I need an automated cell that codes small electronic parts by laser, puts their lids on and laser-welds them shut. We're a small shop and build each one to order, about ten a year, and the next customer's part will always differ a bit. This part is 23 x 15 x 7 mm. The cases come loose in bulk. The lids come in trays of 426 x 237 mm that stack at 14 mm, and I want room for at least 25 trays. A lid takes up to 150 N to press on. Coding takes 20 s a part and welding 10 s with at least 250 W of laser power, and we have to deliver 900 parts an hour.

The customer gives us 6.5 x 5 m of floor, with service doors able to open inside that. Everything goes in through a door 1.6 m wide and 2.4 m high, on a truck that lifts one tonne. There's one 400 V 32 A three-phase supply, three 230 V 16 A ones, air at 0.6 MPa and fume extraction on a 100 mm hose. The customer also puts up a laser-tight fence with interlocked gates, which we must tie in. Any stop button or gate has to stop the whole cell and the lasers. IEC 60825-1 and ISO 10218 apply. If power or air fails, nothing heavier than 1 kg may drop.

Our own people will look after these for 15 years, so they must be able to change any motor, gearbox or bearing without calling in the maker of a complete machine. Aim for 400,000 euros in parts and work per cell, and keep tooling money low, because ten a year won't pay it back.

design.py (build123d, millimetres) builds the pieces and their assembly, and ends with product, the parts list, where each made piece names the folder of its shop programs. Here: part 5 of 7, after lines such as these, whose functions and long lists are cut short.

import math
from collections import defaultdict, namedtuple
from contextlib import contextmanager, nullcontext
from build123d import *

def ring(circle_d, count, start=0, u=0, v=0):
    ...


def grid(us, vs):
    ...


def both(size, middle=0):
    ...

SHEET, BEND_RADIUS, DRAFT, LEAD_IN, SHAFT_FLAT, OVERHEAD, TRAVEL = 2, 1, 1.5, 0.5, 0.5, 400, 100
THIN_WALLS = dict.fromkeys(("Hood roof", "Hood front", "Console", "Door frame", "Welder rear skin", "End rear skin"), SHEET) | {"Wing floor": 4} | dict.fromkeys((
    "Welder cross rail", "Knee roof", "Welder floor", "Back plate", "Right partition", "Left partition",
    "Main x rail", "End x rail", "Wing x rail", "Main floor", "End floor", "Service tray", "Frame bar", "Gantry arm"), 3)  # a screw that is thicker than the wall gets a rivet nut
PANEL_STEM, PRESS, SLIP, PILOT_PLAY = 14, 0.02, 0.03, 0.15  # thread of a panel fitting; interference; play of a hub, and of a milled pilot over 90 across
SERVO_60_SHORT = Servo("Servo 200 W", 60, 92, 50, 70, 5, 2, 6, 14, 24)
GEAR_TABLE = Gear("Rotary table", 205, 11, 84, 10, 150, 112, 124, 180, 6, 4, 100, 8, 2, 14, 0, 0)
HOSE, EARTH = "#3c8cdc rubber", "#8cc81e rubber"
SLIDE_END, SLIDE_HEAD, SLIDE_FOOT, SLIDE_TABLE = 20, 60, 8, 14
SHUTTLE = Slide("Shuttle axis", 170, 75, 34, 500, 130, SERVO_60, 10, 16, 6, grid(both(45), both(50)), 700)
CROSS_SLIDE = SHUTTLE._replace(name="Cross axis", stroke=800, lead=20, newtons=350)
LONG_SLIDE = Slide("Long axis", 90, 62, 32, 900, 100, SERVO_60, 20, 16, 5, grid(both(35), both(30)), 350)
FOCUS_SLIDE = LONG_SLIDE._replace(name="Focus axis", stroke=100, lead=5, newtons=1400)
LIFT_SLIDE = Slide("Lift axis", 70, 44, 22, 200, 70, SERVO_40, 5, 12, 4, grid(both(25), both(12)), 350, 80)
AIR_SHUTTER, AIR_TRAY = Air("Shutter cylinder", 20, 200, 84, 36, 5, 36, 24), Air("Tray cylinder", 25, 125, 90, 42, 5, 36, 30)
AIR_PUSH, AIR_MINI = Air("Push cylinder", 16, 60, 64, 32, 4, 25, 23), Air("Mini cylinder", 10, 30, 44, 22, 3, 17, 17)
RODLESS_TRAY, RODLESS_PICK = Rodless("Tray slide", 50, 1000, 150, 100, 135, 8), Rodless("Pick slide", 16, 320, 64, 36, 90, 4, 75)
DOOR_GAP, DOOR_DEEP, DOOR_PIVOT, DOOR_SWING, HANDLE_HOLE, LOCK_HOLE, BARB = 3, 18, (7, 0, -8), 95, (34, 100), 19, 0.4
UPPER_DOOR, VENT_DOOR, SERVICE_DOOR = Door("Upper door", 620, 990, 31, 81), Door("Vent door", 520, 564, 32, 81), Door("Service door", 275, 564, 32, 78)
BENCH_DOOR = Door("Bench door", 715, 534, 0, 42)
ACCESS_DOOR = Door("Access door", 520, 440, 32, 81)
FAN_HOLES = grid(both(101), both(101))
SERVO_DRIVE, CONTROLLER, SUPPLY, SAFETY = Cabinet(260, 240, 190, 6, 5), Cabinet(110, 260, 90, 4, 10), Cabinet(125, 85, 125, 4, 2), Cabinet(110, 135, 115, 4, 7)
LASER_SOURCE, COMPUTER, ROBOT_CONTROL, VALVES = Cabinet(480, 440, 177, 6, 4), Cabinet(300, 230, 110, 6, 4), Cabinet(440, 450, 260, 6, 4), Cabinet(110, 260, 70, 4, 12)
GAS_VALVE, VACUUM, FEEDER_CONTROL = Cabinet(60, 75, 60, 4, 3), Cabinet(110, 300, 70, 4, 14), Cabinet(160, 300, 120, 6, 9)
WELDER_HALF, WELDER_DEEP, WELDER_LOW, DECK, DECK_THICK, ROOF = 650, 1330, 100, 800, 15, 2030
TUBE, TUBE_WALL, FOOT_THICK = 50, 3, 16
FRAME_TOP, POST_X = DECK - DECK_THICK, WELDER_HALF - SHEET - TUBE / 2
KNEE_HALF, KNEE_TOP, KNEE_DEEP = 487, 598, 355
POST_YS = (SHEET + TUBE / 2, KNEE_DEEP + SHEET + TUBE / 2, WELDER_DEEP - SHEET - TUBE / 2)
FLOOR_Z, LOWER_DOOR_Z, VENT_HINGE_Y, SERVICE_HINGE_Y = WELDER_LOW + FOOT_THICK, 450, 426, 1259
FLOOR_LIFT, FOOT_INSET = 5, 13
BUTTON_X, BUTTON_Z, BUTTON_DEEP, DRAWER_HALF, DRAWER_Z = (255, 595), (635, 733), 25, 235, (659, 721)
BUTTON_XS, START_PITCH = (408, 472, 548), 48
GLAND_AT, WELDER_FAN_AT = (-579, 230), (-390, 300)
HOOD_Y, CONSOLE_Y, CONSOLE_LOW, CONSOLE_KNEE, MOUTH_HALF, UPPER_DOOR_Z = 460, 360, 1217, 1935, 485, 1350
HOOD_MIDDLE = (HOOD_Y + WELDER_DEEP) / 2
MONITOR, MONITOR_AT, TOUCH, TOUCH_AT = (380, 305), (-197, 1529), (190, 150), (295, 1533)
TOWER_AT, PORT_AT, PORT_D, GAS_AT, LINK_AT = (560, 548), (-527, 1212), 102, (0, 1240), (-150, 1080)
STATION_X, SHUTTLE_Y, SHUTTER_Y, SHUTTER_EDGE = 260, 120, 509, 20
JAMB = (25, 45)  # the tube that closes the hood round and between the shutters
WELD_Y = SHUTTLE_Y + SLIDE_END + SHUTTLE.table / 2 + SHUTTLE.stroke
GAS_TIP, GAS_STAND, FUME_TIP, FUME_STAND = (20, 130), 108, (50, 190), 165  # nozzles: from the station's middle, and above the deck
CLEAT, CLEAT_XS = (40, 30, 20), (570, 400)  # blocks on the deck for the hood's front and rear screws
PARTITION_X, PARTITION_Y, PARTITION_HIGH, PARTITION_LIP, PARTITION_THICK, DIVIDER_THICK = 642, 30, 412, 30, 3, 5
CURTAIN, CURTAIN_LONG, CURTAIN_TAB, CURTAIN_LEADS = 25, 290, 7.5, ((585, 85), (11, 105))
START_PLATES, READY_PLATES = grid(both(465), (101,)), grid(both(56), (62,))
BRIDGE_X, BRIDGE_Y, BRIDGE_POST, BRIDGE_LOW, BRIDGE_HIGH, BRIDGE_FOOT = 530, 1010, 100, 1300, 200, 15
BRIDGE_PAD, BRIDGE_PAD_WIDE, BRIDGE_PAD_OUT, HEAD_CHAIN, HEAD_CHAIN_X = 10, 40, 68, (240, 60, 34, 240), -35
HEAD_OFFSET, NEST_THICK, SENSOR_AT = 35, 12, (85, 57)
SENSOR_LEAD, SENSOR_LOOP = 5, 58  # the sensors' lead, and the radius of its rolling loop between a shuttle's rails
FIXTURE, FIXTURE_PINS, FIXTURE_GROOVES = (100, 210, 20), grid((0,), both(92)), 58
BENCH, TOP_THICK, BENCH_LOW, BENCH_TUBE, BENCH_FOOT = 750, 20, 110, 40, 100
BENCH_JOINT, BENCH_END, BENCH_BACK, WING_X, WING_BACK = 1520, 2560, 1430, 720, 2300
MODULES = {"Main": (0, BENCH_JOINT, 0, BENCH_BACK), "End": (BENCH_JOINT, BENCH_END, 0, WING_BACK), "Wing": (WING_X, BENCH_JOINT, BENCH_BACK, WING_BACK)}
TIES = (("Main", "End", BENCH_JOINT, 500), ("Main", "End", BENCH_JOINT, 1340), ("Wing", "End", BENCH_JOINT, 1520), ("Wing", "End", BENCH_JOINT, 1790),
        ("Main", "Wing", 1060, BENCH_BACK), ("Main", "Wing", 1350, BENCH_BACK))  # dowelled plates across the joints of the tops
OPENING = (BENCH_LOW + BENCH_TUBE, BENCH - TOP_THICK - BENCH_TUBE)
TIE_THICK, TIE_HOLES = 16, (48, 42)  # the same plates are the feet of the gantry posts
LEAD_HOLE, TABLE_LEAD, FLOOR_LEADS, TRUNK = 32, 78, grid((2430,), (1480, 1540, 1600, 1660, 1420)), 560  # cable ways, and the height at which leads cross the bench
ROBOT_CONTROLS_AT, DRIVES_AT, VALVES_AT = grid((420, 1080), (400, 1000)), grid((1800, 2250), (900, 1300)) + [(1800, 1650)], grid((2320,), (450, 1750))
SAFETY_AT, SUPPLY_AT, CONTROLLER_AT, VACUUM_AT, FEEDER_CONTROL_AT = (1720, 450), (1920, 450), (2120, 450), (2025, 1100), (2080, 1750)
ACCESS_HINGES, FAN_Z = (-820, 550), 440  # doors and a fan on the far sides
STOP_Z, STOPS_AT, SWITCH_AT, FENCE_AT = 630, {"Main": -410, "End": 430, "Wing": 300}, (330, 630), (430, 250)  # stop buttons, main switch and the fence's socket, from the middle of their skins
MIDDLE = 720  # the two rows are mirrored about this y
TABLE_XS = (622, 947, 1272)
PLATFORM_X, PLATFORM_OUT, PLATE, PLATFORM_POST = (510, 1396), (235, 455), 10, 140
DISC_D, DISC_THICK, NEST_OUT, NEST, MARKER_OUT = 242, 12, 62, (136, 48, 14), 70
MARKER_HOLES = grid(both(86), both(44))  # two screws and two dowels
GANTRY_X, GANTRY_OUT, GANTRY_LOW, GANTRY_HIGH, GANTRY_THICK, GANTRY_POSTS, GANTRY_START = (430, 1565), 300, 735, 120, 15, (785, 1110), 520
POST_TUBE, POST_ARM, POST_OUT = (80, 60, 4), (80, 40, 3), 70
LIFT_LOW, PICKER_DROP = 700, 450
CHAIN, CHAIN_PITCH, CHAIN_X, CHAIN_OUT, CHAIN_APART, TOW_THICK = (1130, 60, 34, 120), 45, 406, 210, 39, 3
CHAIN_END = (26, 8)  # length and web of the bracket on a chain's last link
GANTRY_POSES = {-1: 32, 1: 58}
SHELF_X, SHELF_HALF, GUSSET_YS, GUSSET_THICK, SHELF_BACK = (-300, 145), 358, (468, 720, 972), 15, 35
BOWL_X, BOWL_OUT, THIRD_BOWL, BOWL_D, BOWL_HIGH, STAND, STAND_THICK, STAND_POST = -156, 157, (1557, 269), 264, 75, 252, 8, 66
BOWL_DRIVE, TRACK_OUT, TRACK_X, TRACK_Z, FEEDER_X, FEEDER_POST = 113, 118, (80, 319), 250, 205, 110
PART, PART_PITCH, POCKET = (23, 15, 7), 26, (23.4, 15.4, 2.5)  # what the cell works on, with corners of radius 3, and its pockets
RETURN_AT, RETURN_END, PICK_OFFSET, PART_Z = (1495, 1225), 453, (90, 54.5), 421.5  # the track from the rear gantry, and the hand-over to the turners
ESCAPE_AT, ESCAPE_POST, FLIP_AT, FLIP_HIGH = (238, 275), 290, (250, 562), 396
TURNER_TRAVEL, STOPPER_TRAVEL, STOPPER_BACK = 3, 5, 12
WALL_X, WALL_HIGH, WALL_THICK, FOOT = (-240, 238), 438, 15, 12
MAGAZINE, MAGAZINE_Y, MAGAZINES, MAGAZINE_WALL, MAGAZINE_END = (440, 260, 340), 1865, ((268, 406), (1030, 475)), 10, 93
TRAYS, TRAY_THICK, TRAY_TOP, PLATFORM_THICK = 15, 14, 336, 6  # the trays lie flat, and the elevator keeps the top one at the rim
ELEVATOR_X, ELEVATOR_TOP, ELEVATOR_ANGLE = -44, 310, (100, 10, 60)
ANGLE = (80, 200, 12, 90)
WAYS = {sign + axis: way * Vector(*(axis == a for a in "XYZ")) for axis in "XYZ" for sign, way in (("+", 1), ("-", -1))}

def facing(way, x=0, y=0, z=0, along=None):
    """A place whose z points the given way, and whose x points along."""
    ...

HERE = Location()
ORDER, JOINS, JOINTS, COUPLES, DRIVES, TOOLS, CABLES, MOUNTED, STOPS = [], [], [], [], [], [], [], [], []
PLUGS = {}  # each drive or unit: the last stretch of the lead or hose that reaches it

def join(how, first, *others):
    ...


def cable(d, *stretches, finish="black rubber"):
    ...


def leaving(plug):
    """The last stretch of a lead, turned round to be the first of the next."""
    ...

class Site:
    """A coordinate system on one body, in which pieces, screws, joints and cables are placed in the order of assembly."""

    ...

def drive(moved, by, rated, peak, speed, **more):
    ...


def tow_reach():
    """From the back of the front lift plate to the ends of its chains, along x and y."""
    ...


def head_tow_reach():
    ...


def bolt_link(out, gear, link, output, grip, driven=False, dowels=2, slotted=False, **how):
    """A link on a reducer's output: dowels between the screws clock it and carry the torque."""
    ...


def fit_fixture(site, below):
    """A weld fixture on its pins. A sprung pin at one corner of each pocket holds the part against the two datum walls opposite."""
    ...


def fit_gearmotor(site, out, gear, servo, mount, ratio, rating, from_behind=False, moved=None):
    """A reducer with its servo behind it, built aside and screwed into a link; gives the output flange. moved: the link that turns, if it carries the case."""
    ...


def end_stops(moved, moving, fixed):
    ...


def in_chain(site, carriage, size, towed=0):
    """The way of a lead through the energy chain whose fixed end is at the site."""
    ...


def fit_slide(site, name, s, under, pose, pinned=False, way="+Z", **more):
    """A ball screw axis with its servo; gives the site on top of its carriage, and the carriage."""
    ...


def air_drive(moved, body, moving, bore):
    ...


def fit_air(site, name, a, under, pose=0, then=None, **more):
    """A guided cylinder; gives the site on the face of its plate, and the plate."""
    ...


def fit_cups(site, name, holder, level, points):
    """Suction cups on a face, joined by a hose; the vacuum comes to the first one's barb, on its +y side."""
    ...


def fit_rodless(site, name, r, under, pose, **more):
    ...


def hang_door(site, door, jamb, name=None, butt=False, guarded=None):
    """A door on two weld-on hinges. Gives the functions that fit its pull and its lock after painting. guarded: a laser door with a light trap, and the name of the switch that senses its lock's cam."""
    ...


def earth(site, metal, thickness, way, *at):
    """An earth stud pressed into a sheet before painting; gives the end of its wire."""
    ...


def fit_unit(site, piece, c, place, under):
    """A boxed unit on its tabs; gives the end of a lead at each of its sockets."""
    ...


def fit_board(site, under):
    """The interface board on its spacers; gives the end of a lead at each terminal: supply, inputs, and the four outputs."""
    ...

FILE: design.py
def fit_welder_base(site, name, open_sides):
    """The welded base with its skins, doors and electrics; gives the rails that carry the deck, and the sockets of the electrics."""
    low, high, inner = FLOOR_Z + TUBE / 2, FRAME_TOP - TUBE / 2, POST_X - TUBE / 2
    posts = {(x, y): site.put("Welder post", Pos(x, y, WELDER_LOW + FOOT_THICK)) if x < 0 and y == POST_YS[0] else None for x in both(POST_X) for y in POST_YS}
    sides, tops = {}, {}
    for x in both(POST_X):
        if x > 0:
            posts[x, POST_YS[0]] = site.weld("Welder post", Pos(x, POST_YS[0], WELDER_LOW + FOOT_THICK), "+X", tops[POST_YS[0]])
        for (near, far), piece, levels in zip(zip(POST_YS, POST_YS[1:]), ("Welder short rail", "Welder side rail"), ((high,), (low, high))):
            rails = [site.weld(piece, facing("+Y", x, near + TUBE / 2, z), "+X" if x > 0 else "-X", posts[x, near]) for z in levels]
            posts[x, far] = site.weld("Welder post", Pos(x, far, WELDER_LOW + FOOT_THICK), "+X" if x > 0 else "-X", *rails, *([tops[far], sides[far]] if x > 0 else []))
        if x < 0:
            tops = {y: site.weld("Welder cross rail", facing("+X", -inner, y, high), "+Z", posts[x, y]) for y in POST_YS}
            sides = {y: site.weld("Welder cross rail", facing("+X", -inner, y, low), "-Z", posts[x, y]) for y in POST_YS[1:]}
    feet = [(site.at(place), site.weld("Welder foot plate", place, "-Z", posts[x, y])) for x in both(POST_X) for y, turn in ((POST_YS[0], 0), (POST_YS[2], 180)) for place in [Pos(x - math.copysign(FOOT_INSET, x), y, WELDER_LOW) * Rot(0, 0, turn)]]
    floor = site.weld("Welder floor", HERE, "+Z", *sides.values(), travel=800)
    liner = site.weld("Knee liner", HERE, "-Y", sides[POST_YS[1]], travel=400)
    roof = site.weld("Knee roof", HERE, "-Y", liner, travel=400)
    with site.aside(name + " fascia", "-Y"):
        fascia = site.put("Welder fascia")
        trays = [site.weld("Button tray", Pos(side * sum(BUTTON_X) / 2, 0, 0), "+Y", fascia) for side in both(1)]
        for side in both(1):
            site.weld("Button flap", Pos(side * (BUTTON_X[0] + 60), 0, 0), "-Y", fascia)
    join("weld", fascia, posts[-POST_X, POST_YS[0]], posts[POST_X, POST_YS[0]], liner)
    PLUGS[name + " frame"] = earth(site, floor, 3, "+Z", -530, 1150, FLOOR_Z + FLOOR_LIFT + 3)
    rear = site.weld("Welder rear skin", HERE, "+Y", posts[-POST_X, POST_YS[2]], posts[POST_X, POST_YS[2]])
    fittings = []
    for side, way in ((-1, "-X"), (1, "+X")):
        with site.aside(f"{name} side {way}", way):
            skin = site.put("Welder side skin", Pos(side * (WELDER_HALF - SHEET / 2), 0, 0))
            for door, y, along in ((VENT_DOOR, VENT_HINGE_Y, "+Y"), (SERVICE_DOOR, SERVICE_HINGE_Y, "-Y")):
                place = facing(way, side * WELDER_HALF, y, LOWER_DOOR_Z, along)
                fittings += hang_door(site.at(place), door, skin, f"{name} {door.name.lower()} {way}" if side in open_sides else None)
        join("weld", skin, *(posts[side * POST_X, y] for y in POST_YS))
    for snap_in in fittings:
        snap_in()
    for own, plate in feet:
        MOUNTED.append(own.screw_in("Levelling foot", plate, "-Z", 0, [(0, 0)], 16, 35).name)
        own.screw_in("Swivel caster", plate, "-Z", 0, [(0, 135)], 12, 15, turn=90)

    site.through_panel("Cable gland", 20, rear, "+Y", WELDER_DEEP, [GLAND_AT], SHEET, 70)
    fan = site.at(facing("-Y", WELDER_FAN_AT[0], WELDER_DEEP - SHEET, WELDER_FAN_AT[1]))  # it draws through the louvred doors and past the source: 1.4 kW warm 300 m3/h by 14 K
    fan.screw(4, fan.put("Filter fan"), rear, "+Z", 3, FAN_HOLES, 3, "Button", then=(0, 0, 250))
    PLUGS[name + " fan"] = fan.run(*[(0, 60, 80 + out, "-Z") for out in (30, 0)])
    back = site.at(facing("-Y", 0, POST_YS[2] - TUBE / 2, LOWER_DOOR_Z))
    with back.aside(name + " electrics", [(0, 0, 40), (0, 800, 0)]):
        plate = back.put("Back plate")
        panel = back.at(Pos(0, 0, 3))
        row = (("Safety block", SAFETY, -480, 70), ("Power supply", SUPPLY, -330, 70), ("Controller", CONTROLLER, -110, 70), ("Servo drive", SERVO_DRIVE, 200, 70), ("Valve bank", VALVES, -110, -150), ("Gas valve", GAS_VALVE, 160, -170))
        units = [fit_unit(panel, piece, c, Pos(x, y, 0) * Rot(0, 0, 90), plate) for piece, c, x, y in row]
        units.append(fit_board(panel.at(Pos(440, 70, 0)), plate))
    for rail, z in ((sides[POST_YS[2]], low), (tops[POST_YS[2]], high)):
        back.screw(6, plate, rail, "+Z", 3, grid(both(520), (z - LOWER_DOOR_Z,)), 3, then=(0, 0, 280))
    units += [fit_unit(site, piece, c, Pos(*at, FLOOR_Z + FLOOR_LIFT + 3), floor) for piece, c, at in (("Laser source", LASER_SOURCE, (-230, 700)), ("Computer", COMPUTER, (330, 650)))]
    site.grommet("Grommet", 32, floor, "+Z", FLOOR_Z + FLOOR_LIFT + 3, LINK_AT, 3)
    PLUGS[name + " air"] = site.run(*[(LINK_AT[0] - 8, LINK_AT[1], z, "+Z") for z in (80, 200)]) + units[4][9]
    PLUGS[name] = site.run((*LINK_AT, 80, "+Z"), (*LINK_AT, 380, "+Z")) + units[2][5]
    PLUGS[name + " stop"] = site.run(*[(LINK_AT[0] + 8, LINK_AT[1], z, "+Z") for z in (80, 330)]) + units[0][5]
    drawer = site.joint(name + " drawer", "slide", "-Y", (0, 250))
    case, tray = site.put("Drawer case", way=[(0, 420, 0), (0, 0, 250)]), drawer.put("Drawer", way=None)
    site.screw(4, case, roof, "+Z", KNEE_TOP + 6, grid(both(DRAWER_HALF + 12), (90, 300)), 3)
    end_stops(drawer, tray, case)
    for tray, side, outermost in zip(trays, both(1), ("Stop button", "Main switch")):
        for piece, x in zip(("Green button", "Selector switch", outermost), BUTTON_XS):
            site.through_panel(piece, 22, tray, "-Y", BUTTON_DEEP, [(side * x, sum(BUTTON_Z) / 2)], 3, 50)
    return tops, units


def fit_welder_stages(site, name, deck, hand):
    """Two shuttles, and the bridge with the cross and focus axes that carry the scan head; gives the sites of the moving parts. hand: the side on which the cross axis has its motor."""
    nests = []
    for n, x in enumerate(both(STATION_X), 1):
        table, carriage = fit_slide(site.at(Pos(x, SHUTTLE_Y, DECK) * Rot(0, 0, 90)), f"{name} Y{n}", SHUTTLE, deck, SHUTTLE.stroke, pinned=True, after={f"{name} shutter {n}": -AIR_SHUTTER.stroke})
        nest = table.put("Shuttle nest")
        table.screw(6, nest, carriage, "+Z", NEST_THICK, SHUTTLE.holes, NEST_THICK, "Flat")
        table.screw_in("Locating pin", nest, "+Z", NEST_THICK, [(v, u) for u, v in FIXTURE_PINS], 5, 8)
        for side in both(1):
            table.bolt("Seating sensor", Pos(side * SENSOR_AT[0], -side * SENSOR_AT[1], NEST_THICK), nest, 3, [(0, 0)], 5, sunk=3)
        fit_fixture(table.at(Pos(0, 0, NEST_THICK) * Rot(0, 0, 90)), nest)
        nests.append(table)
        for piece, off in (("Gas nozzle", GAS_STAND), ("Fume nozzle", FUME_STAND)):
            site.bolt(piece, Pos(x, WELD_Y, DECK) * Rot(0, 0, 180 * (n - 1)) * Pos(-off, 0), deck, 4, grid((0,), both(58)), 6, singly=True)
    start, face = -HEAD_OFFSET - SLIDE_END - (CROSS_SLIDE.table + CROSS_SLIDE.stroke) / 2, BRIDGE_Y - BRIDGE_POST / 2 - BRIDGE_PAD
    bed = facing("-Y", hand * start, face, BRIDGE_LOW + BRIDGE_HIGH / 2, "+X" if hand > 0 else "-X")  # the pads turn with the axis, so their holes stay the same
    with site.aside(name + " bridge", travel=400):
        beam = site.put("Bridge beam", facing("+X", -BRIDGE_X - BRIDGE_POST / 2 - 5, BRIDGE_Y, BRIDGE_LOW + BRIDGE_HIGH / 2))
        pads = [site.weld("Bridge pad", bed * Pos(0, y), "-Y", beam) for y in both(BRIDGE_PAD_OUT)]
        feet = {x: site.weld("Bridge foot", Pos(x, BRIDGE_Y, DECK), "-Z", site.weld("Bridge post", Pos(x, BRIDGE_Y, DECK + BRIDGE_FOOT), "-Z", beam)) for x in both(BRIDGE_X)}
    for x, foot in feet.items():
        site.dowel(8, foot, deck, "+Z", DECK, [(x, BRIDGE_Y - 66)], BRIDGE_FOOT)
        site.screw(10, foot, deck, "+Z", DECK + BRIDGE_FOOT, grid(both(66, x), both(66, BRIDGE_Y)), BRIDGE_FOOT, bite=14, singly=True)
    cross, carriage = fit_slide(site.at(bed), name + " X", CROSS_SLIDE, pads, CROSS_SLIDE.stroke / 2 + HEAD_OFFSET - hand * (HEAD_OFFSET + STATION_X), pinned=True)
    cross = cross.at(Rot(0, 0, 90 - 90 * hand))  # what it carries stays upright
    carrier = cross.put("Focus plate")
    cross.screw(6, carrier, carriage, "+Z", 12, CROSS_SLIDE.holes, 12, "Flat")
    focus, carriage = fit_slide(cross.at(Pos(HEAD_OFFSET, -145, 12) * Rot(0, 0, 90)), name + " Z", FOCUS_SLIDE, carrier, 50, pinned=True)
    plate = focus.put("Head plate")
    focus.screw(5, plate, carriage, "+Z", 10, FOCUS_SLIDE.holes, 10, "Flat")
    focus.bolt("Scan head", Pos(0, 0, 10), plate, 6, grid((-105, -25), both(66)), 8, bite=8)
    site.bolt("Head chain", Pos(HEAD_CHAIN_X, BRIDGE_Y, BRIDGE_LOW + BRIDGE_HIGH), beam, 5, grid((-13,), both(HEAD_CHAIN[1] / 2 + 10)), 4, singly=True)
    towing = Site(site.frame * Pos(-HEAD_OFFSET - STATION_X, face - CROSS_SLIDE.height - SLIDE_TABLE, BRIDGE_LOW + BRIDGE_HIGH), cross.body)
    bracket, arm = towing.put("Chain end", Pos(0, head_tow_reach(), HEAD_CHAIN[3])), towing.put("Head tow arm")
    towing.screw(5, arm, carrier, "+Y", TOW_THICK, grid(both(20, -30), (15,)), TOW_THICK, "Button")
    towing.screw(5, arm, bracket, "+Z", HEAD_CHAIN[3] + CHAIN_END[1] + TOW_THICK, grid((CHAIN_END[0] / 2,), both(18, head_tow_reach())), TOW_THICK, "Button")
    return nests, cross, focus


def fit_welder_hood(site, name, deck, open_sides):
    fittings, sides, cleats = [], {}, {}
    for way, across, y in zip(("-Y", "+Y"), CLEAT_XS, (HOOD_Y, WELDER_DEEP)):
        for x in both(across):
            middle = y - WAYS[way].Y * (SHEET + CLEAT[1] / 2)
            cleats[way, x, y] = site.put("Hood cleat", facing("+X", x, middle, DECK + CLEAT[2] / 2))
            site.screw(6, cleats[way, x, y], deck, "+Z", DECK + CLEAT[2], grid(both(12, x), (middle,)), CLEAT[2], "Flat")
    with site.aside(name + " hood", travel=1000):
        roof = site.put("Hood roof")
        front = site.weld("Hood front", HERE, "-Y", roof)
        behind = HOOD_Y + SHEET + JAMB[1]
        jambs = [site.weld("Hood jamb", Pos(x, behind - JAMB[1] / 2, DECK), "+Y", front) for x in both(MOUTH_HALF + JAMB[0] / 2)]
        lintel = site.weld("Hood lintel", facing("+X", -MOUTH_HALF - JAMB[0], behind - JAMB[1] / 2, CONSOLE_LOW + JAMB[0] / 2, "+Z"), "+Y", front, *jambs)
        mullion = site.weld("Hood jamb", Pos(0, behind - JAMB[0] / 2, DECK) * Rot(0, 0, 90), "+Y", lintel)
        mounts = [site.at(facing("+Y", x, HOOD_Y + SHEET, CONSOLE_LOW + 45 + AIR_SHUTTER.stroke, "-Z")) for x in both(STATION_X)]
        pads = [mount.weld("Shutter pad", HERE, "+Z", front) for mount in mounts]
        for side, way in ((-1, "-X"), (1, "+X")):
            with site.aside(f"{name} hood side {way}", way):
                sides[side] = site.put("Hood side", Pos(side * WELDER_HALF, HOOD_MIDDLE, 0) * Rot(0, 0, 90 - 90 * side))
                place = facing(way, side * WELDER_HALF, HOOD_MIDDLE + UPPER_DOOR.width / 2, UPPER_DOOR_Z, "-Y")
                fittings.append(hang_door(site.at(place), UPPER_DOOR, sides[side], f"{name} upper door {way}" if side in open_sides else None, guarded=f"{name} door {side}"))
            join("weld", sides[side], roof, front)
        console = site.weld("Console", HERE, "-Y", front)
        for side, way in ((-1, "-X"), (1, "+X")):
            site.weld("Console end", Pos(side * (WELDER_HALF - SHEET / 2), 0, 0), way, console, sides[side])
        port = site.weld("Fume port", Pos(*PORT_AT, ROOF), "+Z", roof)
        join("glue", site.put("Fume branch", Pos(*PORT_AT, ROOF - 25), "-Z"), port)
        PLUGS[name + " hood"] = earth(site, roof, SHEET, "-Y", 100, WELDER_DEEP - SHEET, DECK + 100)
        site.through_panel("Gas inlet", 20, roof, "+Z", ROOF, [GAS_AT], SHEET)
        for _, fit_lock in fittings:
            fit_lock()
        join("glue", site.put("Shutter seal", Pos(0, behind, 0), "+Y"), lintel, mullion, *jambs)
        for n, (mount, pad, jamb, way) in enumerate(zip(mounts, pads, jambs, ("-X", "+X")), 1):
            sensing = site.at(facing(way, WAYS[way].X * (MOUTH_HALF + JAMB[0]), behind - 24, DECK + SHUTTER_EDGE + 2))  # it sees the blade only when that is shut
            sensing.bolt("Door switch", HERE, jamb, 3, [(0, 0)], 5, 20, sunk=3)
            PLUGS[f"{name} shutter {n} switch"] = sensing.run(*[(8, 0, 8 + out, "-Z") for out in (25, 0)])
            moved, rods = fit_air(mount.at(Pos(0, 0, 10)), f"{name} shutter {n}", AIR_SHUTTER, pad, AIR_SHUTTER.stroke)
            blade = Site(site.frame * Pos((2 * n - 3) * STATION_X, HOOD_Y + SHEET + 11 + AIR_SHUTTER.thick, 0), moved.body)
            with blade.aside(f"{name} blade {n}", "+Y"):
                leaf = blade.put("Shutter")
                join("glue", blade.put("Safety edge", way="+Y"), leaf)
            blade.screw(5, leaf, rods, "+Y", 3, grid(both(20), (CONSOLE_LOW + 37,)), 3, "Button")
            PLUGS[f"{name} shutter {n} edge"] = blade.run((60, 90, 1180, "-Y"), (60, 40, 1290, "-Y"), (60, 6, 1230, "-Z"), (60, 6, DECK + SHUTTLE.height + SHUTTER_EDGE + 15, "-Z"))
    for (way, x, y), cleat in cleats.items():
        site.screw(5, front if way == "-Y" else roof, cleat, way, y, [(x, DECK + CLEAT[2] / 2)], SHEET, "Button")
    for fit_pull, _ in fittings:
        fit_pull()
    for case, size, at in (("Monitor", MONITOR, MONITOR_AT), ("Touch panel", TOUCH, TOUCH_AT)):
        own = site.at(facing("-Y", at[0], CONSOLE_Y, at[1]))
        frame = own.put(case)
        if size is MONITOR:
            own.put("Monitor screen", way=None)
        own.screw(4, frame, console, "+Z", 5, grid(both(size[0] / 2 - 7), both(size[1] / 2 - 7)), 5, "Button")
    tower = site.at(Pos(*TOWER_AT, ROOF))
    pole, _ = tower.put("Tower pole"), tower.put("Tower lamp", way=None)
    tower.screw(4, pole, roof, "+Z", 6, ring(66, 3), 6)
    site.grommet("Small grommet", 16, roof, "+Z", ROOF, TOWER_AT, SHEET)
    return front


def fit_curtains(site, wall, way, x, shift, bite):
    for y, z, along in ((PARTITION_Y + 36 + shift, DECK + 215, "+Z"), (PARTITION_Y + 180 + shift, DECK + PARTITION_HIGH - 20, "+Y")):
        own = site.at(facing(way, x, y, z, along))
        stick, _ = own.put("Light curtain"), own.put("Curtain window", way=None)
        own.screw(4, stick, wall, "+Z", CURTAIN_TAB, grid(both(CURTAIN_LONG / 2 - 9), (0,)), CURTAIN_TAB, bite=bite)
    middle, y = x + 6 * WAYS[way].X, PARTITION_Y + 42 + shift
    cable(4, site.run((middle, y, DECK + 215 + CURTAIN_LONG / 2, "+Z"), (middle, y, DECK + PARTITION_HIGH - 20 - CURTAIN / 2, "+Z")))


def wire_welder(site, name, deck, units, nests, cross, focus, hand):
    safety, supply, plc, servo_drive, valves, gas, board, source, computer = units

    def riser(x, start, *between):
        """From a socket in the base up through the deck's cable way."""
        return leaving(start) + site.run(*between, (x, 1170, 720, "+Z"), (x, 1170, 850, "+Z"))

    def apron(x):
        return site.run(*[(x, BUTTON_DEEP + PANEL_STEM + out, sum(BUTTON_Z) / 2, "-Y") for out in (25, 0)])

    def deck_button(x, y):
        return site.run(*[(x, y, DECK + 3 - PANEL_STEM - out, "+Z") for out in (20, 0)])

    def forward(x, start):
        return leaving(start) + site.run((0.8 * x, 900, 620, "-Y"), (x, 450, 690, "-Y"))

    cable(12, site.run((GLAND_AT[0], 1460, 20, "-Y"), *[(GLAND_AT[0], y, GLAND_AT[1], "-Y") for y in (1360, 1260)], (-570, 1050, 420, (1, -1, 1)), (400, 950, 560, "+X"), (560, 450, 690, "-Y")), apron(BUTTON_XS[2]))
    cable(12, leaving(apron(BUTTON_XS[2])), site.run((535, 450, 670, "+Y"), (380, 920, 540, "-X"), (-400, 1020, 500, "-X")), safety[4])
    cable(6, forward(-BUTTON_XS[2], safety[3]), apron(-BUTTON_XS[2]))
    for d, start, end in ((8, safety[0], supply[1]), (10, safety[1], servo_drive[4]), (10, safety[2], source[1]), (6, supply[0], plc[7]), (6, supply[0], computer[2]), (4, supply[0], board[0]),
                          (6, plc[6], safety[3]), (4, plc[0], board[1]), (6, plc[1], servo_drive[4]), (6, plc[2], computer[2]), (6, plc[4], valves[6]), (4, board[5], gas[0]),
                          (8, computer[3], source[2]), (5, safety[6], source[3]), (5, safety[0], PLUGS[name + " fan"])):
        near, far = ((site.frame.inverse() * Pos(*plug[0][1])).position for plug in (start, end))
        x, y, z = (near + far) / 2
        cable(d, leaving(start), site.run((x, min(y, 1060 - abs(far.X - near.X) / 6), max(z, 400), tuple(far - near))), end)
    cable(4, leaving(safety[4]), PLUGS[name + " frame"], finish=EARTH)
    cable(4, riser(62, safety[4], (-200, 1060, 640, "+X")), PLUGS[name + " hood"], finish=EARTH)
    over = (130, 1020, 640, "+Z")
    for n, side, nest in zip((1, 2), both(1), nests):
        cable(10, riser(50 * side, servo_drive[3 - 3 * (side > 0)], over), site.run((150 * side, 1120, 920, (side, -1, 0)), (STATION_X * side, 960, 915, "-Y")), PLUGS[f"{name} Y{n}"])
        x, y, z = SENSOR_AT[0], SENSOR_AT[1], NEST_THICK + 4
        # The sensors' lead rolls between the rails under the carriage, and so passes the shutter inside the shuttle's body.
        rail, low, table = SENSOR_LOOP * side, SLIDE_FOOT + (SENSOR_LEAD + 1) / 2, SHUTTLE.height + SLIDE_TABLE
        bed, bight = site.at(Pos(STATION_X * side, WELD_Y, DECK + low) * Rot(0, 0, 90)), -SHUTTLE.stroke / 2 - 2
        rolling = bed.run(*[(along, -rail, 0, "-X") for along in (260, SHUTTLE.table / 2 + SLIDE_HEAD, bight)], (bight - SENSOR_LOOP, 0, 0, (0, side, 0)), (bight, rail, 0, "+X"))
        rising = nest.at(Pos(0, 0, -table)).run((-2, rail, low, "+X"), (18, 46 * side, 36, "+Z"), *[(18, out * side, SHUTTLE.height - 7.5, (0, side, 0)) for out in (70, 84)], (18, 104 * side, table - 2, "+Z"))
        cable(SENSOR_LEAD, riser(36 * side, plc[3]), site.run((170 * side, 1070, 850, (side, 0, 0))), rolling, rising,
              nest.run((18 - 22 * side, 95 * side, z, (-side, 0, 0)), ((20 - x) * side, 88 * side, z, (-side, 0, 0)), (-x * side, (y + 6) * side, z, (0, -side, 0))))
        cable(3, nest.run((15 - x, y, z, "+X"), (x + 15, y, z, "+X"), (x + 35, 0, z, "-Y"), (x + 15, -y, z, "-X")))
        cable(6, forward(BUTTON_XS[1] * side, plc[3]), apron(BUTTON_XS[1] * side))
        cable(4, leaving(apron(BUTTON_XS[1] * side)), apron(BUTTON_XS[0] * side))
        (x, y), ready = START_PLATES[n - 1], READY_PLATES[n - 1]
        starts = [deck_button(x, y + v) for v in both(START_PITCH / 2)[::-1]]
        cable(6, forward(440 * side, plc[3]), starts[0])
        cable(4, leaving(starts[0]), starts[1])
        cable(4, leaving(starts[1]), site.run((250 * side, 80, 750, (-side, 0, 0))), deck_button(*ready))
        for (x, y), under, end in zip(CURTAIN_LEADS, ([], [(300 * side, 200, 745, (-side, 0, 0))]), ((633, 66), (8.5, 71 + 5 * side))):
            site.grommet("Small grommet", 16, deck, "+Z", DECK, (x * side, y), DECK_THICK)
            cable(4, forward(max(x - 10, 430) * side, safety[3]), site.run(*under, *[(x * side, y, z, "+Z") for z in (775, 815)], (end[0] * side, end[1], 870, "+Z")))
        cable(4, riser(8 * side, safety[3], (-200, 1050, 620, "+X")), site.run((400 * side, 1130, 1100, (side, 0, 0)), (606 * side, 1090, 1200, "-Y"), (606 * side, 860, 1250, "-Y")), PLUGS[f"{name} door {side}"])
        cable(6, riser(22 * side, valves[5 + 2 * side], (22 * side, 1100, 480, "+Z")), site.run((60 * side, 1120, 1720, "+Z"), (150 * side, 900, 1860, "-Y"), (STATION_X * side, 600, 1740, "-Y")), PLUGS[f"{name} shutter {n}"], finish=HOSE)
        cable(4, riser(14 * side, safety[3], (-200, 1050, 620, "+X")), site.run((300 * side, 1130, 880, (side, 0, 0)), (430 * side, 1000, 830, "-Y"), (560 * side, 860, 815, "-Y"), (575 * side, 560, 822, "-Y")), PLUGS[f"{name} shutter {n} switch"])
        cable(4, riser(18 * side, safety[3], (-200, 1050, 620, "+X")), site.run((70 * side, 1120, 1700, "+Z"), (STATION_X * side, 900, 1880, "-Y"), (STATION_X * side + 60, 625, 1400, "-Z")), PLUGS[f"{name} shutter {n} edge"])
        stand, spigot = side * (STATION_X + GAS_STAND + 7), side * (STATION_X + FUME_STAND + 15)
        cable(6, riser(28 * side, gas[2], (10, 1030, 440, "+Z")), site.run((300 * side, 1110, 870, (side, 0, 0)), (400 * side, 800, 840, "-Y"), (stand, WELD_Y, 840, (-side, 0, 0))), finish=HOSE)
        behind = [(-380, 1270, 1700, "+X"), (380, 1270, 1650, "+X")] * (side > 0)
        cable(46, site.run((PORT_AT[0] + 24 * side, PORT_AT[1], ROOF - 85, "-Z"), *behind, (520 * side, 1250, 1400, "-Z"), (430 * side, 1010, 1100, "-Y"), (565 * side, 820, 1010, "-Y"), (spigot, WELD_Y, DECK + FUME_TIP[1], (-side, 0, 0))))
    cable(10, riser(0, servo_drive[1], over), site.run((300 * hand, 1120, 1540, (hand, 0, 0)), (590 * hand, 1000, 1540, "-Y")), PLUGS[name + " X"])

    def chained(across):
        """Up behind the bridge, and through the head's chain."""
        y, top = BRIDGE_Y + across, BRIDGE_LOW + BRIDGE_HIGH
        towed = Site(site.frame, cross.body).run((-HEAD_OFFSET - STATION_X - 110, y - 100, top + HEAD_CHAIN[3], "-Y"))
        return site.run((-120, 1130, 1380, "+Z"), (-210, 1080, top + 17, "-Y")) + in_chain(site.at(Pos(HEAD_CHAIN_X, y, top)), cross.body, HEAD_CHAIN, -HEAD_OFFSET - STATION_X - HEAD_CHAIN_X) + towed

    cable(10, riser(0, servo_drive[2], over), chained(-14), cross.run((80, 245, 160, "-X")), PLUGS[name + " Z"])
    cable(6, riser(-10, source[0], (-200, 1000, 600, "+Y")), chained(14), focus.run((260, -25, 72, "-X"), (150, -25, 72, "-X")), finish="yellow rubber")
    cable(8, riser(10, computer[0], (100, 950, 620, "+Y")), chained(0), focus.run((200, 28, 70, "-X"), (90, 28, 70, "-X")))
    cable(6, site.run((*GAS_AT, ROOF - PANEL_STEM, "-Z"), (-40, 1200, 900, "-Z"), (-40, 1190, 720, "-Z"), (20, 1040, 440, "-Z")), gas[1], finish=HOSE)
    for k, output in enumerate(board[2:5]):
        cable(3, riser(-60 + 3 * k, output, (400, 1170, 690, "-X"), (20, 1170, 690, "-X")), site.run((400, 1150, 1850, "+X"), *[(TOWER_AT[0] + 3 * k - 3, TOWER_AT[1], z, "+Z") for z in (1950, ROOF + 226)]))
    for x, (at, z) in zip(both(25), (MONITOR_AT, TOUCH_AT)):
        cable(8, riser(x / 2 + 5, computer[1], (100, 950, 620, "+Y")), site.run((x, 1100, 1750, "+Z"), (x, 850, 1880, "-Y"), (x, 560, 1620, (0, -1, -2)), (x, 462, 1520, "-Y"), (at, CONSOLE_Y + 45, z, "-Y")))


def fit_welder(site, name, open_sides, way):
    """One twin-station welder; open_sides are those whose doors no neighbour blocks."""
    with site.aside(name, way, 300):
        rails, units = fit_welder_base(site, name, open_sides)
        deck = site.put("Deck")
        for y, rail in rails.items():
            site.screw(6, deck, rail, "+Z", DECK, grid((-575, -215, 215, 575) if y == POST_YS[0] else both(575), (y,)), DECK_THICK, "Flat", bite=15)
        hand = 1 if 1 in open_sides else -1  # the cross axis has its motor by a door that opens
        nests, cross, focus = fit_welder_stages(site, name, deck, hand)
        hood = fit_welder_hood(site, name, deck, open_sides)
        for side, piece, inward in ((-1, "Left partition", "+X"), (1, "Right partition", "-X")):
            wall = site.put(piece, Pos(side * PARTITION_X, 0, 0), "-Y", 450)
            site.screw(5, wall, deck, "+Z", DECK + PARTITION_THICK, grid((side * (PARTITION_X - 20),), (130, 330)), PARTITION_THICK, "Button", then=(-30 * side, 0, 0))
            site.screw(4, wall, hood, "-Y", HOOD_Y - PARTITION_THICK, grid((side * (PARTITION_X - 13),), (DECK + 200, DECK + 370)), PARTITION_THICK, "Button", then=(-30 * side, 0, 0))
            fit_curtains(site, wall, inward, side * (PARTITION_X - PARTITION_THICK), 0, 8)
        with site.aside(name + " divider", [(0, 0, 4), (0, -500, 0)]):
            divider = site.put("Divider")
            angles = {side: site.weld("Divider angle", facing(way, side * DIVIDER_THICK / 2, 290, DECK, along), along, divider) for side, way, along in ((-1, "+Y", "-X"), (1, "-Y", "+X"))}
        for side, outward in ((-1, "-X"), (1, "+X")):
            site.screw(5, angles[side], deck, "+Z", DECK + 3, grid((side * 24,), (140, 235, 330)), 3, "Button", singly=True)
            fit_curtains(site, divider, outward, side * DIVIDER_THICK / 2, 5 + 5 * side, 4)
        for piece, spots, holes, buttons in (("Start plate", START_PLATES, grid(both(27), both(50))[::3], both(START_PITCH / 2)), ("Ready plate", READY_PLATES, grid(both(27), both(27))[::3], (0,))):
            for x, y in spots:
                own = site.at(Pos(x, y, DECK))
                with own.aside(f"{name} {piece.lower()} {x}", travel=30):
                    plate = own.put(piece)
                    own.through_panel("Black button", 22, plate, "+Z", 3, grid((0,), buttons), 3)
                own.screw(4, plate, deck, "+Z", 3, holes, 3, "Button")
        wire_welder(site, name, deck, units, nests, cross, focus, hand)


# ---------------------------------------------------------------- the bench


def fit_module(site, module):
    """The welded frame of one bench module with its floor and casters' plates; gives its members."""
    x0, x1, y0, y1 = MODULES[module]
    xs, ys, half = (x0 + BENCH_TUBE / 2, x1 - BENCH_TUBE / 2), (y0 + BENCH_TUBE / 2, y1 - BENCH_TUBE / 2), BENCH_TUBE / 2
    levels, posts, rails = (OPENING[0] - half, OPENING[1] + half), {}, {}
    for i, x in enumerate(xs):
        for j, y in enumerate(ys):
            posts[i, j] = site.weld("Bench post", Pos(x, y, BENCH_LOW), "+X" if i else "+Y", *(rail for (at, _), rail in rails.items() if at in (f"x{j}" * i, f"y{i}" * j)))
            for k, z in enumerate(levels):
                if not j:
                    rails[f"y{i}", k] = site.weld(f"{module} y rail", facing("+Y", x, y + half, z), "+X" if i else "-X", posts[i, j])
                if not i:
                    rails[f"x{j}", k] = site.weld(f"{module} x rail", facing("+X", x + half, y, z), "+Y" if j else "-Y", posts[i, j])
    floor = site.weld(f"{module} floor", Pos((x0 + x1) / 2, (y0 + y1) / 2, BENCH_LOW + FLOOR_LIFT), "-Z", rails["x0", 0], rails["x1", 0], rails["y0", 0], rails["y1", 0])
    corners = {(0, 0): (x0, y0, 0), (1, 0): (x1, y0, 90), (1, 1): (x1, y1, 180), (0, 1): (x0, y1, 270)}
    feet = [(site.at(place), site.weld("Bench foot plate", place, "-Z", posts[key])) for key, (x, y, turn) in corners.items() for place in [Pos(x, y, BENCH_LOW) * Rot(0, 0, turn)]]
    return posts, rails, floor, feet


def fit_skin(site, module, piece, way, rails):
    """A skin welded into the opening on one side of a module; gives its site, with y up, and the skin."""
    x0, x1, y0, y1 = MODULES[module]
    x, y, along, rail = {"-X": (x0 + 6, (y0 + y1) / 2, "-Y", "y0"), "+X": (x1 - 6, (y0 + y1) / 2, "+Y", "y1"), "-Y": ((x0 + x1) / 2, y0 + 6, "+X", "x0"), "+Y": ((x0 + x1) / 2, y1 - 6, "-X", "x1")}[way]
    own = site.at(facing(way, x, y, 0, along))
    return own, own.weld(piece, HERE, "+Z", rails[rail, 0], rails[rail, 1])


def fit_on_skin(site, skin, name, piece, d, at):
    site.through_panel(piece, d, skin, "+Z", 0, [at], SHEET)
    PLUGS[name] = site.run(*[(*at, -PANEL_STEM - out, "+Z") for out in (60, 0)])

def fit_bench_frames(site):
    """The three modules with their electrics and tops; gives the tops, and what carries the shelf and the first magazine."""
    tops, frames = {}, {}
    for module, way in (("Main", "+Z"), ("End", "+X"), ("Wing", "+Y")):
        x0, x1, y0, y1 = MODULES[module]
        with site.aside(module + " module", way):
            posts, rails, floor, feet = frames[module] = fit_module(site, module)
            inside = site.at(Pos(0, 0, BENCH_LOW + FLOOR_LIFT + 3))
            PLUGS[module + " frame"] = earth(site, floor, THIN_WALLS[floor.piece], "+Z", x1 - 110, y0 + 150, BENCH_LOW + FLOOR_LIFT + THIN_WALLS[floor.piece])
            if module == "Main":
                fit_on_skin(*fit_skin(site, module, "Main end skin", "-X", rails), "Main stop", "Stop button", 22, (STOPS_AT[module], STOP_Z))
                fit_skin(site, module, "Main rear skin", "+Y", rails)
                back = site.weld("Shelf back", HERE, "-X", rails["y0", 0], rails["y0", 1])
                shelf_gussets = [site.weld("Shelf gusset", Pos(-SHELF_BACK, y, BENCH), "-X", back) for y in GUSSET_YS]
                hinges = ((x0 + BENCH_TUBE + DOOR_GAP, "+X"), (x1 - BENCH_TUBE - DOOR_GAP, "-X"))
                doors = [hang_door(site.at(facing("-Y", x, y0, sum(OPENING) / 2, along)), BENCH_DOOR, posts[i, 0], f"bench door {i + 1}", butt=True) for i, (x, along) in enumerate(hinges)]
                for snap_in in sum(doors, []):
                    snap_in()
                for x in both(60, (x0 + x1) / 2):
                    site.bolt("Magnetic catch", facing("-Z", x, y0 + 31, OPENING[1]), rails["x0", 1], 4, grid(both(19), (0,)), 3, 40, then=(0, -80, 0))
                for at in ROBOT_CONTROLS_AT:
                    fit_unit(inside, "Robot controller", ROBOT_CONTROL, Pos(*at), floor)
            elif module == "End":
                side, skin = fit_skin(site, module, "End side skin", "+X", rails)
                doors = [hang_door(side.at(Pos(x, sum(OPENING) / 2, 0) * Rot(0, 0, 180 * n)), ACCESS_DOOR, skin, f"access door {n + 1}") for n, x in enumerate(ACCESS_HINGES)]
                for snap_in in sum(doors, []):
                    snap_in()
                rear, skin = fit_skin(site, module, "End rear skin", "+Y", rails)
                fan = rear.at(facing("-Z", 0, FAN_Z, -SHEET))
                fan.bolt("Filter fan", HERE, skin, 4, FAN_HOLES, 3, kind="Button")
                PLUGS["fan"] = fan.run(*[(0, -60, 80 + out, "-Z") for out in (30, 0)])
                for name, piece, d, at in (("End stop", "Stop button", 22, (STOPS_AT[module], STOP_Z)), ("main switch", "Main switch", 22, SWITCH_AT), ("fence", "Round socket", 20, FENCE_AT)):
                    fit_on_skin(rear, skin, name, piece, d, at)
                front, skin = fit_skin(site, module, "Service skin", "-Y", rails)
                tray = front.weld("Service tray", HERE, "-Z", skin)
                front.bolt("Air unit", Pos(-342, 290, -107), tray, 4, grid(both(54), (28,)), 4, travel=200)
                front.through_panel("Mains inlet", 22, tray, "+Z", -107, [(-135, 296)], 3)
                for at in DRIVES_AT:
                    fit_unit(inside, "Servo drive", SERVO_DRIVE, Pos(*at), floor)
                for piece, c, at in (("Bench safety block", SAFETY, SAFETY_AT), ("Vacuum bank", VACUUM, VACUUM_AT), ("Power supply", SUPPLY, SUPPLY_AT), ("Controller", CONTROLLER, CONTROLLER_AT),
                                     ("Feeder controller", FEEDER_CONTROL, FEEDER_CONTROL_AT), *(("Valve bank", VALVES, at) for at in VALVES_AT)):
                    fit_unit(inside, piece, c, Pos(*at), floor)
                for at in FLOOR_LEADS:
                    inside.grommet("Grommet", LEAD_HOLE, floor, "+Z", 0, at, 3)
            else:
                end, skin = fit_skin(site, module, "Wing end skin", "-X", rails)
                end.grommet("Grommet", LEAD_HOLE, skin, "+Z", 0, (-MAGAZINE[1] / 2, 311), 6)
                fit_on_skin(*fit_skin(site, module, "Wing rear skin", "+Y", rails), "Wing stop", "Stop button", 22, (STOPS_AT[module], STOP_Z))
                magazine_gussets = [site.weld("Magazine gusset", Pos(x0 + 6, MAGAZINE_Y + y, MAGAZINES[0][1] - PLATE), "-X", skin) for y in (35, MAGAZINE[1] - 35)]
                sunk = site.at(Pos(MAGAZINES[1][0], MAGAZINE_Y, MAGAZINES[1][1]))
                spots = grid((-75, 400), (35, MAGAZINE[1] - 35))
                stilts = [sunk.screw_in("Support post 346", floor, "+Z", BENCH_LOW + FLOOR_LIFT + 4 - MAGAZINES[1][1], [at], 8, 8) for at in spots]
                plate, *elevator = fit_magazine(sunk, "magazine 2", 500)
                for stilt, at in zip(stilts, spots):
                    sunk.screw(6, plate, stilt, "+Z", 0, [at], PLATE, "Flat", then=(0, 0, 400))
                load_magazine(*elevator)
            for corner, (own, plate) in enumerate(feet):
                MOUNTED.append(own.screw_in("Levelling caster", plate, "-Z", -FOOT, [(52, 52)], 12, 12, turn=135 + 90 * corner).name)
            tops[module] = site.put(module + " top", Pos(0, 0, BENCH), travel=150)
            for j, y in enumerate((y0 + BENCH_TUBE / 2, y1 - BENCH_TUBE / 2)):
                site.screw(6, tops[module], rails[f"x{j}", 1], "+Z", BENCH, grid((x0 + 90, x1 - 90), (y,)), TOP_THICK, "Flat")
    for first, second, x, y in TIES:
        own = site.at(Pos(x, y, BENCH) * Rot(0, 0, 90 * (y == BENCH_BACK)))
        tie = own.put("Tie plate")
        for module, u in zip((first, second), both(TIE_HOLES[0])):
            own.dowel(8, tie, tops[module], "+Z", 0, [(u, 0)], TIE_THICK)
            own.screw(10, tie, tops[module], "+Z", TIE_THICK, grid((u,), both(TIE_HOLES[1])), TIE_THICK)
    return tops, shelf_gussets, magazine_gussets


def fit_magazine(site, name, travel):
    length, width, _ = MAGAZINE
    with site.aside(name, travel=travel):
        plate = site.put("Magazine plate")
        for y in (0, width - MAGAZINE_WALL):
            wall = site.put("Magazine wall", Pos(0, y, 0))
            site.screw(5, plate, wall, "-Z", -PLATE, grid((30, length - 30), (y + MAGAZINE_WALL / 2,)), PLATE, "Flat")
        for x in (5, length - 180):
            site.bolt("Magazine guide", Pos(x, width - MAGAZINE_WALL, MAGAZINE[2]), wall, 4, grid((20, 145), (MAGAZINE_WALL / 2,)), PLATE, kind="Flat")
        mast = site.put("Elevator plate", travel=400)
        site.screw(5, plate, mast, "-Z", -PLATE, grid((ELEVATOR_X - PLATE / 2,), (180, 225)), PLATE, "Flat")
        rib = site.put("Elevator rib", travel=400)
        site.screw(4, mast, rib, "-X", ELEVATOR_X - PLATE, grid((88,), (60, 250)), PLATE, "Flat")
        site.screw(4, plate, rib, "-Z", -PLATE, [(-18, 87)], PLATE, "Flat")
        table, carriage = fit_slide(site.at(facing("+X", ELEVATOR_X, width / 2, ELEVATOR_TOP, "-Z")), name + " elevator", LIFT_SLIDE, mast, LIFT_SLIDE.stroke, way=[(0, 0, 5), (-500, 0, 0)])
        lift = Site(site.frame * Pos(0, 0, TRAY_TOP - TRAYS * TRAY_THICK), table.body)
        angle = lift.put("Elevator angle", facing("+Y", ELEVATOR_X + LIFT_SLIDE.height + SLIDE_TABLE, width / 2, -PLATFORM_THICK), "+X")
        table.screw(4, angle, carriage, "+Z", ELEVATOR_ANGLE[1], LIFT_SLIDE.holes, ELEVATOR_ANGLE[1])
        platform = lift.put("Tray platform", travel=300)
        lift.screw(5, platform, angle, "+Z", 0, grid((40, 100), both(18, width / 2)), PLATFORM_THICK, "Flat")
        for x, inset in ((-MAGAZINE_WALL, 0), (length - MAGAZINE_WALL, MAGAZINE_WALL)):
            for y in (inset, width - inset - MAGAZINE_END):
                end = site.put("Magazine end", Pos(x, y, 0), travel=400)
                site.screw(5, plate, end, "-Z", -PLATE, grid((x + MAGAZINE_WALL / 2,), (y + 20, y + 70)), PLATE, "Flat")
    return plate, lift, platform


def load_magazine(lift, platform):
    join("rests", lift.put("Tray stack", travel=400), platform)


def fit_stand(site, under, base, base_holes, post, high, spots, top, thick):
    """Two plates with posts between them; gives the site on the upper plate, and that plate."""
    lower = site.put(base)
    for holder, holes in base_holes if isinstance(under, list) else [(under, base_holes)]:
        site.screw(6, lower, holder, "+Z", thick, holes, thick, "Flat")
    posts = [site.screw_in(f"Support post {high}", lower, "+Z", thick, [at], 8, 8) for at in spots]
    upper = site.put(top, Pos(0, 0, thick + high))
    for stilt, at in zip(posts, spots):
        site.screw(6, upper, stilt, "+Z", 2 * thick + high, [at], thick, post)
    return site.at(Pos(0, 0, 2 * thick + high)), upper


def fit_on_foot(site, name, foot, piece, place, edge_holes, under, foot_holes):
    """A plate screwed on edge to a foot, and the foot to what is under it."""
    with site.aside(name, travel=150):
        sole, plate = site.put(foot), site.put(piece, place)
        site.screw(6, sole, plate, "-Z", 0, edge_holes, FOOT, "Flat")
    site.screw(6, sole, under, "+Z", FOOT, foot_holes, FOOT, bite=8, singly=True)
    return plate


def fit_angle(site, name, carrier, pose=0):
    """An angle under a carrier, with a guided cylinder that pushes along the site's y."""
    angle = site.put("Cylinder angle", way="+Y", travel=30)
    site.screw(5, angle, carrier, "+Y", ANGLE[2], grid((22, 62), both(30)), ANGLE[2], bite=8)
    return fit_air(site.at(facing("-X", 0, ANGLE[1] - 3)), name, AIR_TRAY, angle, pose)


def fit_lifter(site, name, carrier, pose=0):
    tip, rods = fit_angle(site, name, carrier, pose)
    fit_cups(tip, name, rods, 0, grid(both(PART_PITCH), (0,)))


def fit_row(top, name, side, main):
    """One coding row: a platform with three rotary tables, and a marker over each. side: -1 front, 1 rear."""
    row = top.at(Pos(0, MIDDLE + side * sum(PLATFORM_OUT) / 2, 0))
    posts = grid((PLATFORM_X[0] + 14, PLATFORM_X[1] - 14), both(96))
    deck, plate = fit_stand(row, main, "Platform base", grid((PLATFORM_X[0] + 60, PLATFORM_X[1] - 60), both(70)), "Flat", PLATFORM_POST, posts, "Platform top", PLATE)
    for n, x in enumerate(TABLE_XS, 1):
        centre = deck.at(Pos(x, 0, 0))
        turning = centre.joint(f"{name} table {n}", "hinge", "+Z", (0, 180))
        output = fit_gearmotor(centre, turning.at(Rot(0, 0, 90)), GEAR_TABLE, SERVO_60_SHORT, plate, 18, (10, 30, 360))
        disc = turning.put("Disc", Pos(0, 0, GEAR_TABLE.length))
        bolt_link(turning.at(Rot(0, 0, 90)), GEAR_TABLE, disc, output, DISC_THICK)
        for y in both(NEST_OUT):
            turning.bolt("Nest", Pos(0, y, GEAR_TABLE.length + DISC_THICK), disc, 4, grid(both(59), (0,)), NEST[2], kind="Flat")
    for x in TABLE_XS:
        own = top.at(Pos(x, MIDDLE + side * MARKER_OUT, 0) * Rot(0, 0, 90 - 90 * side))
        column, _ = own.put("Marker column"), own.put("Marker lens", Pos(0, sum(PLATFORM_OUT) / 2 - NEST_OUT - MARKER_OUT, 0), None)
        own.dowel(6, column, main, "+Z", 0, MARKER_HOLES[1:3], 12, slotted=True)
        own.screw(8, column, main, "+Z", 12, MARKER_HOLES[::3], 12, singly=True)


def fit_portal(top, x, main):
    """Two posts and the arm that carries both gantries; gives the arm."""
    stands = [top.at(Pos(x, y, 0)) for y in both(POST_OUT, MIDDLE)]
    with top.aside(f"portal {x}", travel=150):
        arm = top.put("Gantry arm", facing("+Y", x, MIDDLE - GANTRY_OUT + GANTRY_THICK, GANTRY_LOW - POST_ARM[1] / 2))
        feet = [own.weld("Tie plate", HERE, "-Z", own.weld("Gantry post", Pos(0, 0, TIE_THICK), "-Z", arm)) for own in stands]
    for own, foot in zip(stands, feet):
        own.screw(10, foot, main, "+Z", TIE_THICK, grid(both(TIE_HOLES[0]), both(TIE_HOLES[1])), TIE_THICK, singly=True)
    return arm


def fit_gantry(top, name, side, arms):
    """An X-Z gantry over one row, with its chains and its suction picker."""
    way, out = "+Y" if side > 0 else "-Y", lambda distance: MIDDLE + side * distance
    tray = top.put("Chain tray", Pos(0, out(CHAIN_OUT), GANTRY_LOW))
    for x, arm in zip(GANTRY_POSTS, arms):
        top.screw(6, tray, arm, "+Z", GANTRY_LOW + FOOT, grid(both(25, x), both(55, out(CHAIN_OUT))), FOOT, "Flat")
    middle = sum(GANTRY_X) / 2
    plate = top.put("Gantry plate", Pos(middle, out(GANTRY_OUT - GANTRY_THICK / 2), 0) * Rot(0, 0, 90 + 90 * side), way)
    top.screw(6, plate, tray, way, out(GANTRY_OUT), grid([middle + 250 * k for k in range(-2, 3)], (GANTRY_LOW + FOOT / 2,)), GANTRY_THICK, "Flat", bite=15)
    for y in both(CHAIN_APART, out(CHAIN_OUT)):  # the bight rolls out past the tray by half the stroke, where the lower run carries itself
        top.bolt("Energy chain", Pos(CHAIN_X, y, GANTRY_LOW + FOOT), tray, 5, grid((-13,), both(18)), 4)
    level = GANTRY_LOW + GANTRY_HIGH / 2 + 5
    cross, carriage = fit_slide(top.at(facing(way, GANTRY_START, out(GANTRY_OUT), level)), name + " X", LONG_SLIDE, plate, GANTRY_POSES[side])
    upright = cross.at(Rot(0, 0, -90 * side) * Pos(LIFT_LOW - level, 0, 0))
    (back, reach), over = tow_reach(), side > 0
    towing = Site(top.frame * Pos(CHAIN_X + back, out(CHAIN_OUT + reach), GANTRY_LOW + FOOT + CHAIN[3] + CHAIN_END[1] + over * TOW_THICK) * Rot(180 * over, 0, 0), cross.body)
    ends = [Site(top.frame * Pos(CHAIN_X, y, GANTRY_LOW + FOOT + CHAIN[3]), cross.body) for y in both(CHAIN_APART, out(CHAIN_OUT))]
    brackets = [end.put("Chain end") for end in ends]
    with upright.aside(name + " lift plate"):
        plate, tow = upright.put("Lift plate"), towing.put("Tow arm", way="+Y")
        towing.screw(5, tow, plate, "+Y", TOW_THICK, grid(both(18, GANTRY_POSES[side] - GANTRY_POSES[-1]), (15,)), TOW_THICK, "Button")
    cross.screw(5, plate, carriage, "+Z", PLATE, LONG_SLIDE.holes, PLATE, "Flat")
    for end, bracket in zip(ends, brackets):
        end.screw(5, [] if over else tow, bracket, "+Z", CHAIN_END[1] + TOW_THICK, grid((CHAIN_END[0] / 2,), both(18)), TOW_THICK, "Button")
    lift, carriage = fit_slide(upright.at(Pos(0, 0, PLATE)), name + " Z", LIFT_SLIDE, plate, 80)
    with lift.aside(name + " picker"):
        arm, under = lift.put("Picker arm"), lift.at(facing("-X", -PICKER_DROP, 0, 0))
        foot = under.put("Picker foot")
        under.screw(4, foot, arm, "+Z", PLATE, grid(both(26), (-FOOT / 2,)), PLATE, "Flat")
        fit_cups(under, name, foot, PLATE, grid(both(PART_PITCH / 2), (36,)))
    lift.screw(4, arm, carriage, "+Z", FOOT, LIFT_SLIDE.holes, FOOT, "Flat", bite=8)


def fit_feeder(site, name, under, hand, base_holes, feeder_under):
    """A bowl on its drive and stand, and the straight track that it feeds."""
    white = "White bowl" if hand < 0 else "Bowl"
    deck, plate = fit_stand(site, under, white + " base", base_holes, "Cap", STAND_POST, grid(both(102), both(102)), white + " plate", STAND_THICK)
    unit = deck.put("Pale bowl drive" if hand < 0 else "Bowl drive")
    deck.screw(6, unit, plate, "+Z", 8, ring(224, 4), 8, bite=8)
    deck.screw(10, deck.put("Clockwise bowl" if hand < 0 else "Bowl", Pos(0, 0, BOWL_DRIVE)), unit, "+Z", BOWL_DRIVE + 16, [(0, 0)], 16, sunk=20)
    PLUGS[name + " bowl"] = deck.run((146, -40 * hand, -15, "+Z"), (96, -40 * hand, 15, "-X"))
    return fit_track(site.at(Pos(0, -hand * TRACK_OUT, 0)), name, "Feed track", hand, feeder_under)


def fit_track(line, name, piece, hand, under):
    """A straight track on its vibrator; gives the site on its floor, and the track."""
    deck, plate = fit_stand(line.at(Pos(FEEDER_X, 0, 0)), under, "Feeder base", grid(both(30), (0,)), "Cap", FEEDER_POST, grid(both(55), both(50)), "Feeder plate", STAND_THICK)
    unit = deck.bolt("Linear feeder", HERE, plate, 5, grid(both(28), both(37))[::3], 8)
    PLUGS[name + " track"] = deck.run((0, 78 * hand, -10, "+Z"), (0, 26 * hand, 26, (0, -hand, 0)))
    floor, rail = line.at(Pos(0, 0, TRACK_Z + 11.5)), line.put(piece, Pos(0, 0, TRACK_Z))
    floor.screw(4, rail, unit, "+Z", 0, grid(both(40, FEEDER_X), (0,)), 11.5, "Flat")
    return floor, rail


def fit_stopper(name, end, floor, rail):
    """It holds the last part on a track down, and lets it go only when the carrier's empty pocket stands before it."""
    own = floor.at(Pos(end - STOPPER_BACK, 0))
    moved = own.joint(name + " stopper", "slide", "-Z", (0, STOPPER_TRAVEL))
    body, pad = own.put("Stopper body"), moved.put("Stopper rod", way=None)
    for way in ("-Y", "+Y"):
        own.screw(3, body, rail, way, 18 * WAYS[way].Y, [(-2, -5.5)], 5)
    air_drive(moved, body, pad, 8)
    PLUGS[moved.body] = own.run(*[(0, 0, 45 + out, "-Z") for out in (15, 0)])


def fit_infeed(top, name, side, shelf, shelf_top, main):
    """One side of the feeding end: bowl, escapement, pick-and-place and turner."""
    way, out = "+Y" if side > 0 else "-Y", lambda distance: MIDDLE + side * distance
    floor, rail = fit_feeder(shelf.at(Pos(BOWL_X, side * BOWL_OUT, 0)), name, shelf_top, -side, grid(both(70), (0,)), shelf_top)
    floor.screw_in("Locating pin", rail, "+Z", 0, [(TRACK_X[1] - 6, 0)], 5, 8)  # the leading part stops here
    deck, plate = fit_stand(top.at(Pos(ESCAPE_AT[0], out(ESCAPE_AT[1]), 0)), main, "Escapement base", grid(both(40), (0,)), "Flat", ESCAPE_POST, grid(both(74), both(66)), "Escapement top", PLATE)
    deck.screw(5, plate, deck.put("Escapement fence", Pos(0, side * 22, 0)), "-Z", -PLATE, grid(both(40), (side * 22,)), PLATE, "Flat", singly=True)
    under_nest = deck.at(Pos(FLIP_AT[0] - ESCAPE_AT[0], 0, 0) * Rot(0, 0, 90 - 90 * side))
    under_nest.screw(6, plate, under_nest.put("Escapement nest"), "-Z", -PLATE, [(0, 0)], PLATE, "Flat")

    stand = shelf.at(Pos(62, side * BOWL_OUT, 0))
    wall = fit_on_foot(stand, name + " wall", "Wall foot", "Pick wall", Pos(-62, 0, FOOT), grid(both(45), (0,)), shelf_top, grid(both(50), both(24))[::3])
    face = stand.at(facing(way, WALL_X[0] + 10 - 62, side * WALL_THICK / 2, FOOT + WALL_HIGH - 36))
    table, carriage = fit_rodless(face, name + " pick X", RODLESS_PICK, wall, 40)
    upright = table.at(Rot(0, 0, 90 * side))
    plate = upright.put("Pick plate", Pos(35, 0, 0) * Rot(0, 0, 90))
    table.screw(4, plate, carriage, "+Z", STAND_THICK, grid(both(34), both(20)), STAND_THICK, "Flat")
    tip, rods = fit_air(upright.at(Pos(69, 0, STAND_THICK)), name + " pick Z", AIR_MINI, plate)
    arm = tip.bolt(name.capitalize() + " pick arm", HERE, rods, 3, grid(both(15), (0,)), 6, 20)
    fit_cups(tip.at(Pos(-side * PICK_OFFSET[0], PICK_OFFSET[1], 0) * Rot(0, 0, 180)), name + " pick", arm, 6, [(0, 0)])

    own = top.at(Pos(FLIP_AT[0], out(FLIP_AT[1]), 0) * Rot(0, 0, 90 + 90 * side))
    post = fit_on_foot(own, name + " turner post", "Post foot", "Flip post", HERE, grid((0,), both(20)), main, grid(both(24), both(24)))
    plate = own.bolt("Flip plate", Pos(0, 0, FLIP_HIGH), post, 6, grid((0,), both(22)), FOOT, kind="Flat")
    nose, rods = fit_air(own.at(Pos(0, 40, FLIP_HIGH + FOOT) * Rot(0, 0, 90)), name + " turner push", AIR_PUSH, plate)
    turning = nose.joint(name + " turner", "hinge", "+Z", (0, 180))
    fingers = [turning.at(Rot(0, 0, 180 * k)).joint(f"{name} turner jaw {k + 1}", "slide", "+X", (0, TURNER_TRAVEL), TURNER_TRAVEL) for k in range(2)]
    case, head = nose.put("Turner case", travel=25), turning.put("Turner head", way=None)
    for finger in fingers:
        air_drive(finger, head, finger.put("Turner jaw", way=None), 10)
    PLUGS[name + " turner jaws"] = nose.run(*[(0, 16 + out, 75, "-Y") for out in (12, 0)])
    nose.screw(4, case, rods, "+Z", 8, grid(both(26), both(10))[::3], 8, singly=True)
    drive(turning, (case, head), 0.7, 0.7, 360)
    PLUGS[name + " turner"] = nose.run(*[(0, 16 + out, 30, "-Y") for out in (12, 0)])


def fit_transfer(site, name, s, under, pose):
    table, carriage = fit_slide(site, name, s, under, pose)
    nest = table.put("Shuttle nest")
    table.screw(5, nest, carriage, "+Z", NEST_THICK, s.holes, NEST_THICK, "Flat")
    table.screw_in("Locating pin", nest, "+Z", NEST_THICK, [(v, u) for u, v in FIXTURE_PINS], 5, 8)
    fit_fixture(table.at(Pos(0, 0, NEST_THICK) * Rot(0, 0, 90)), nest)
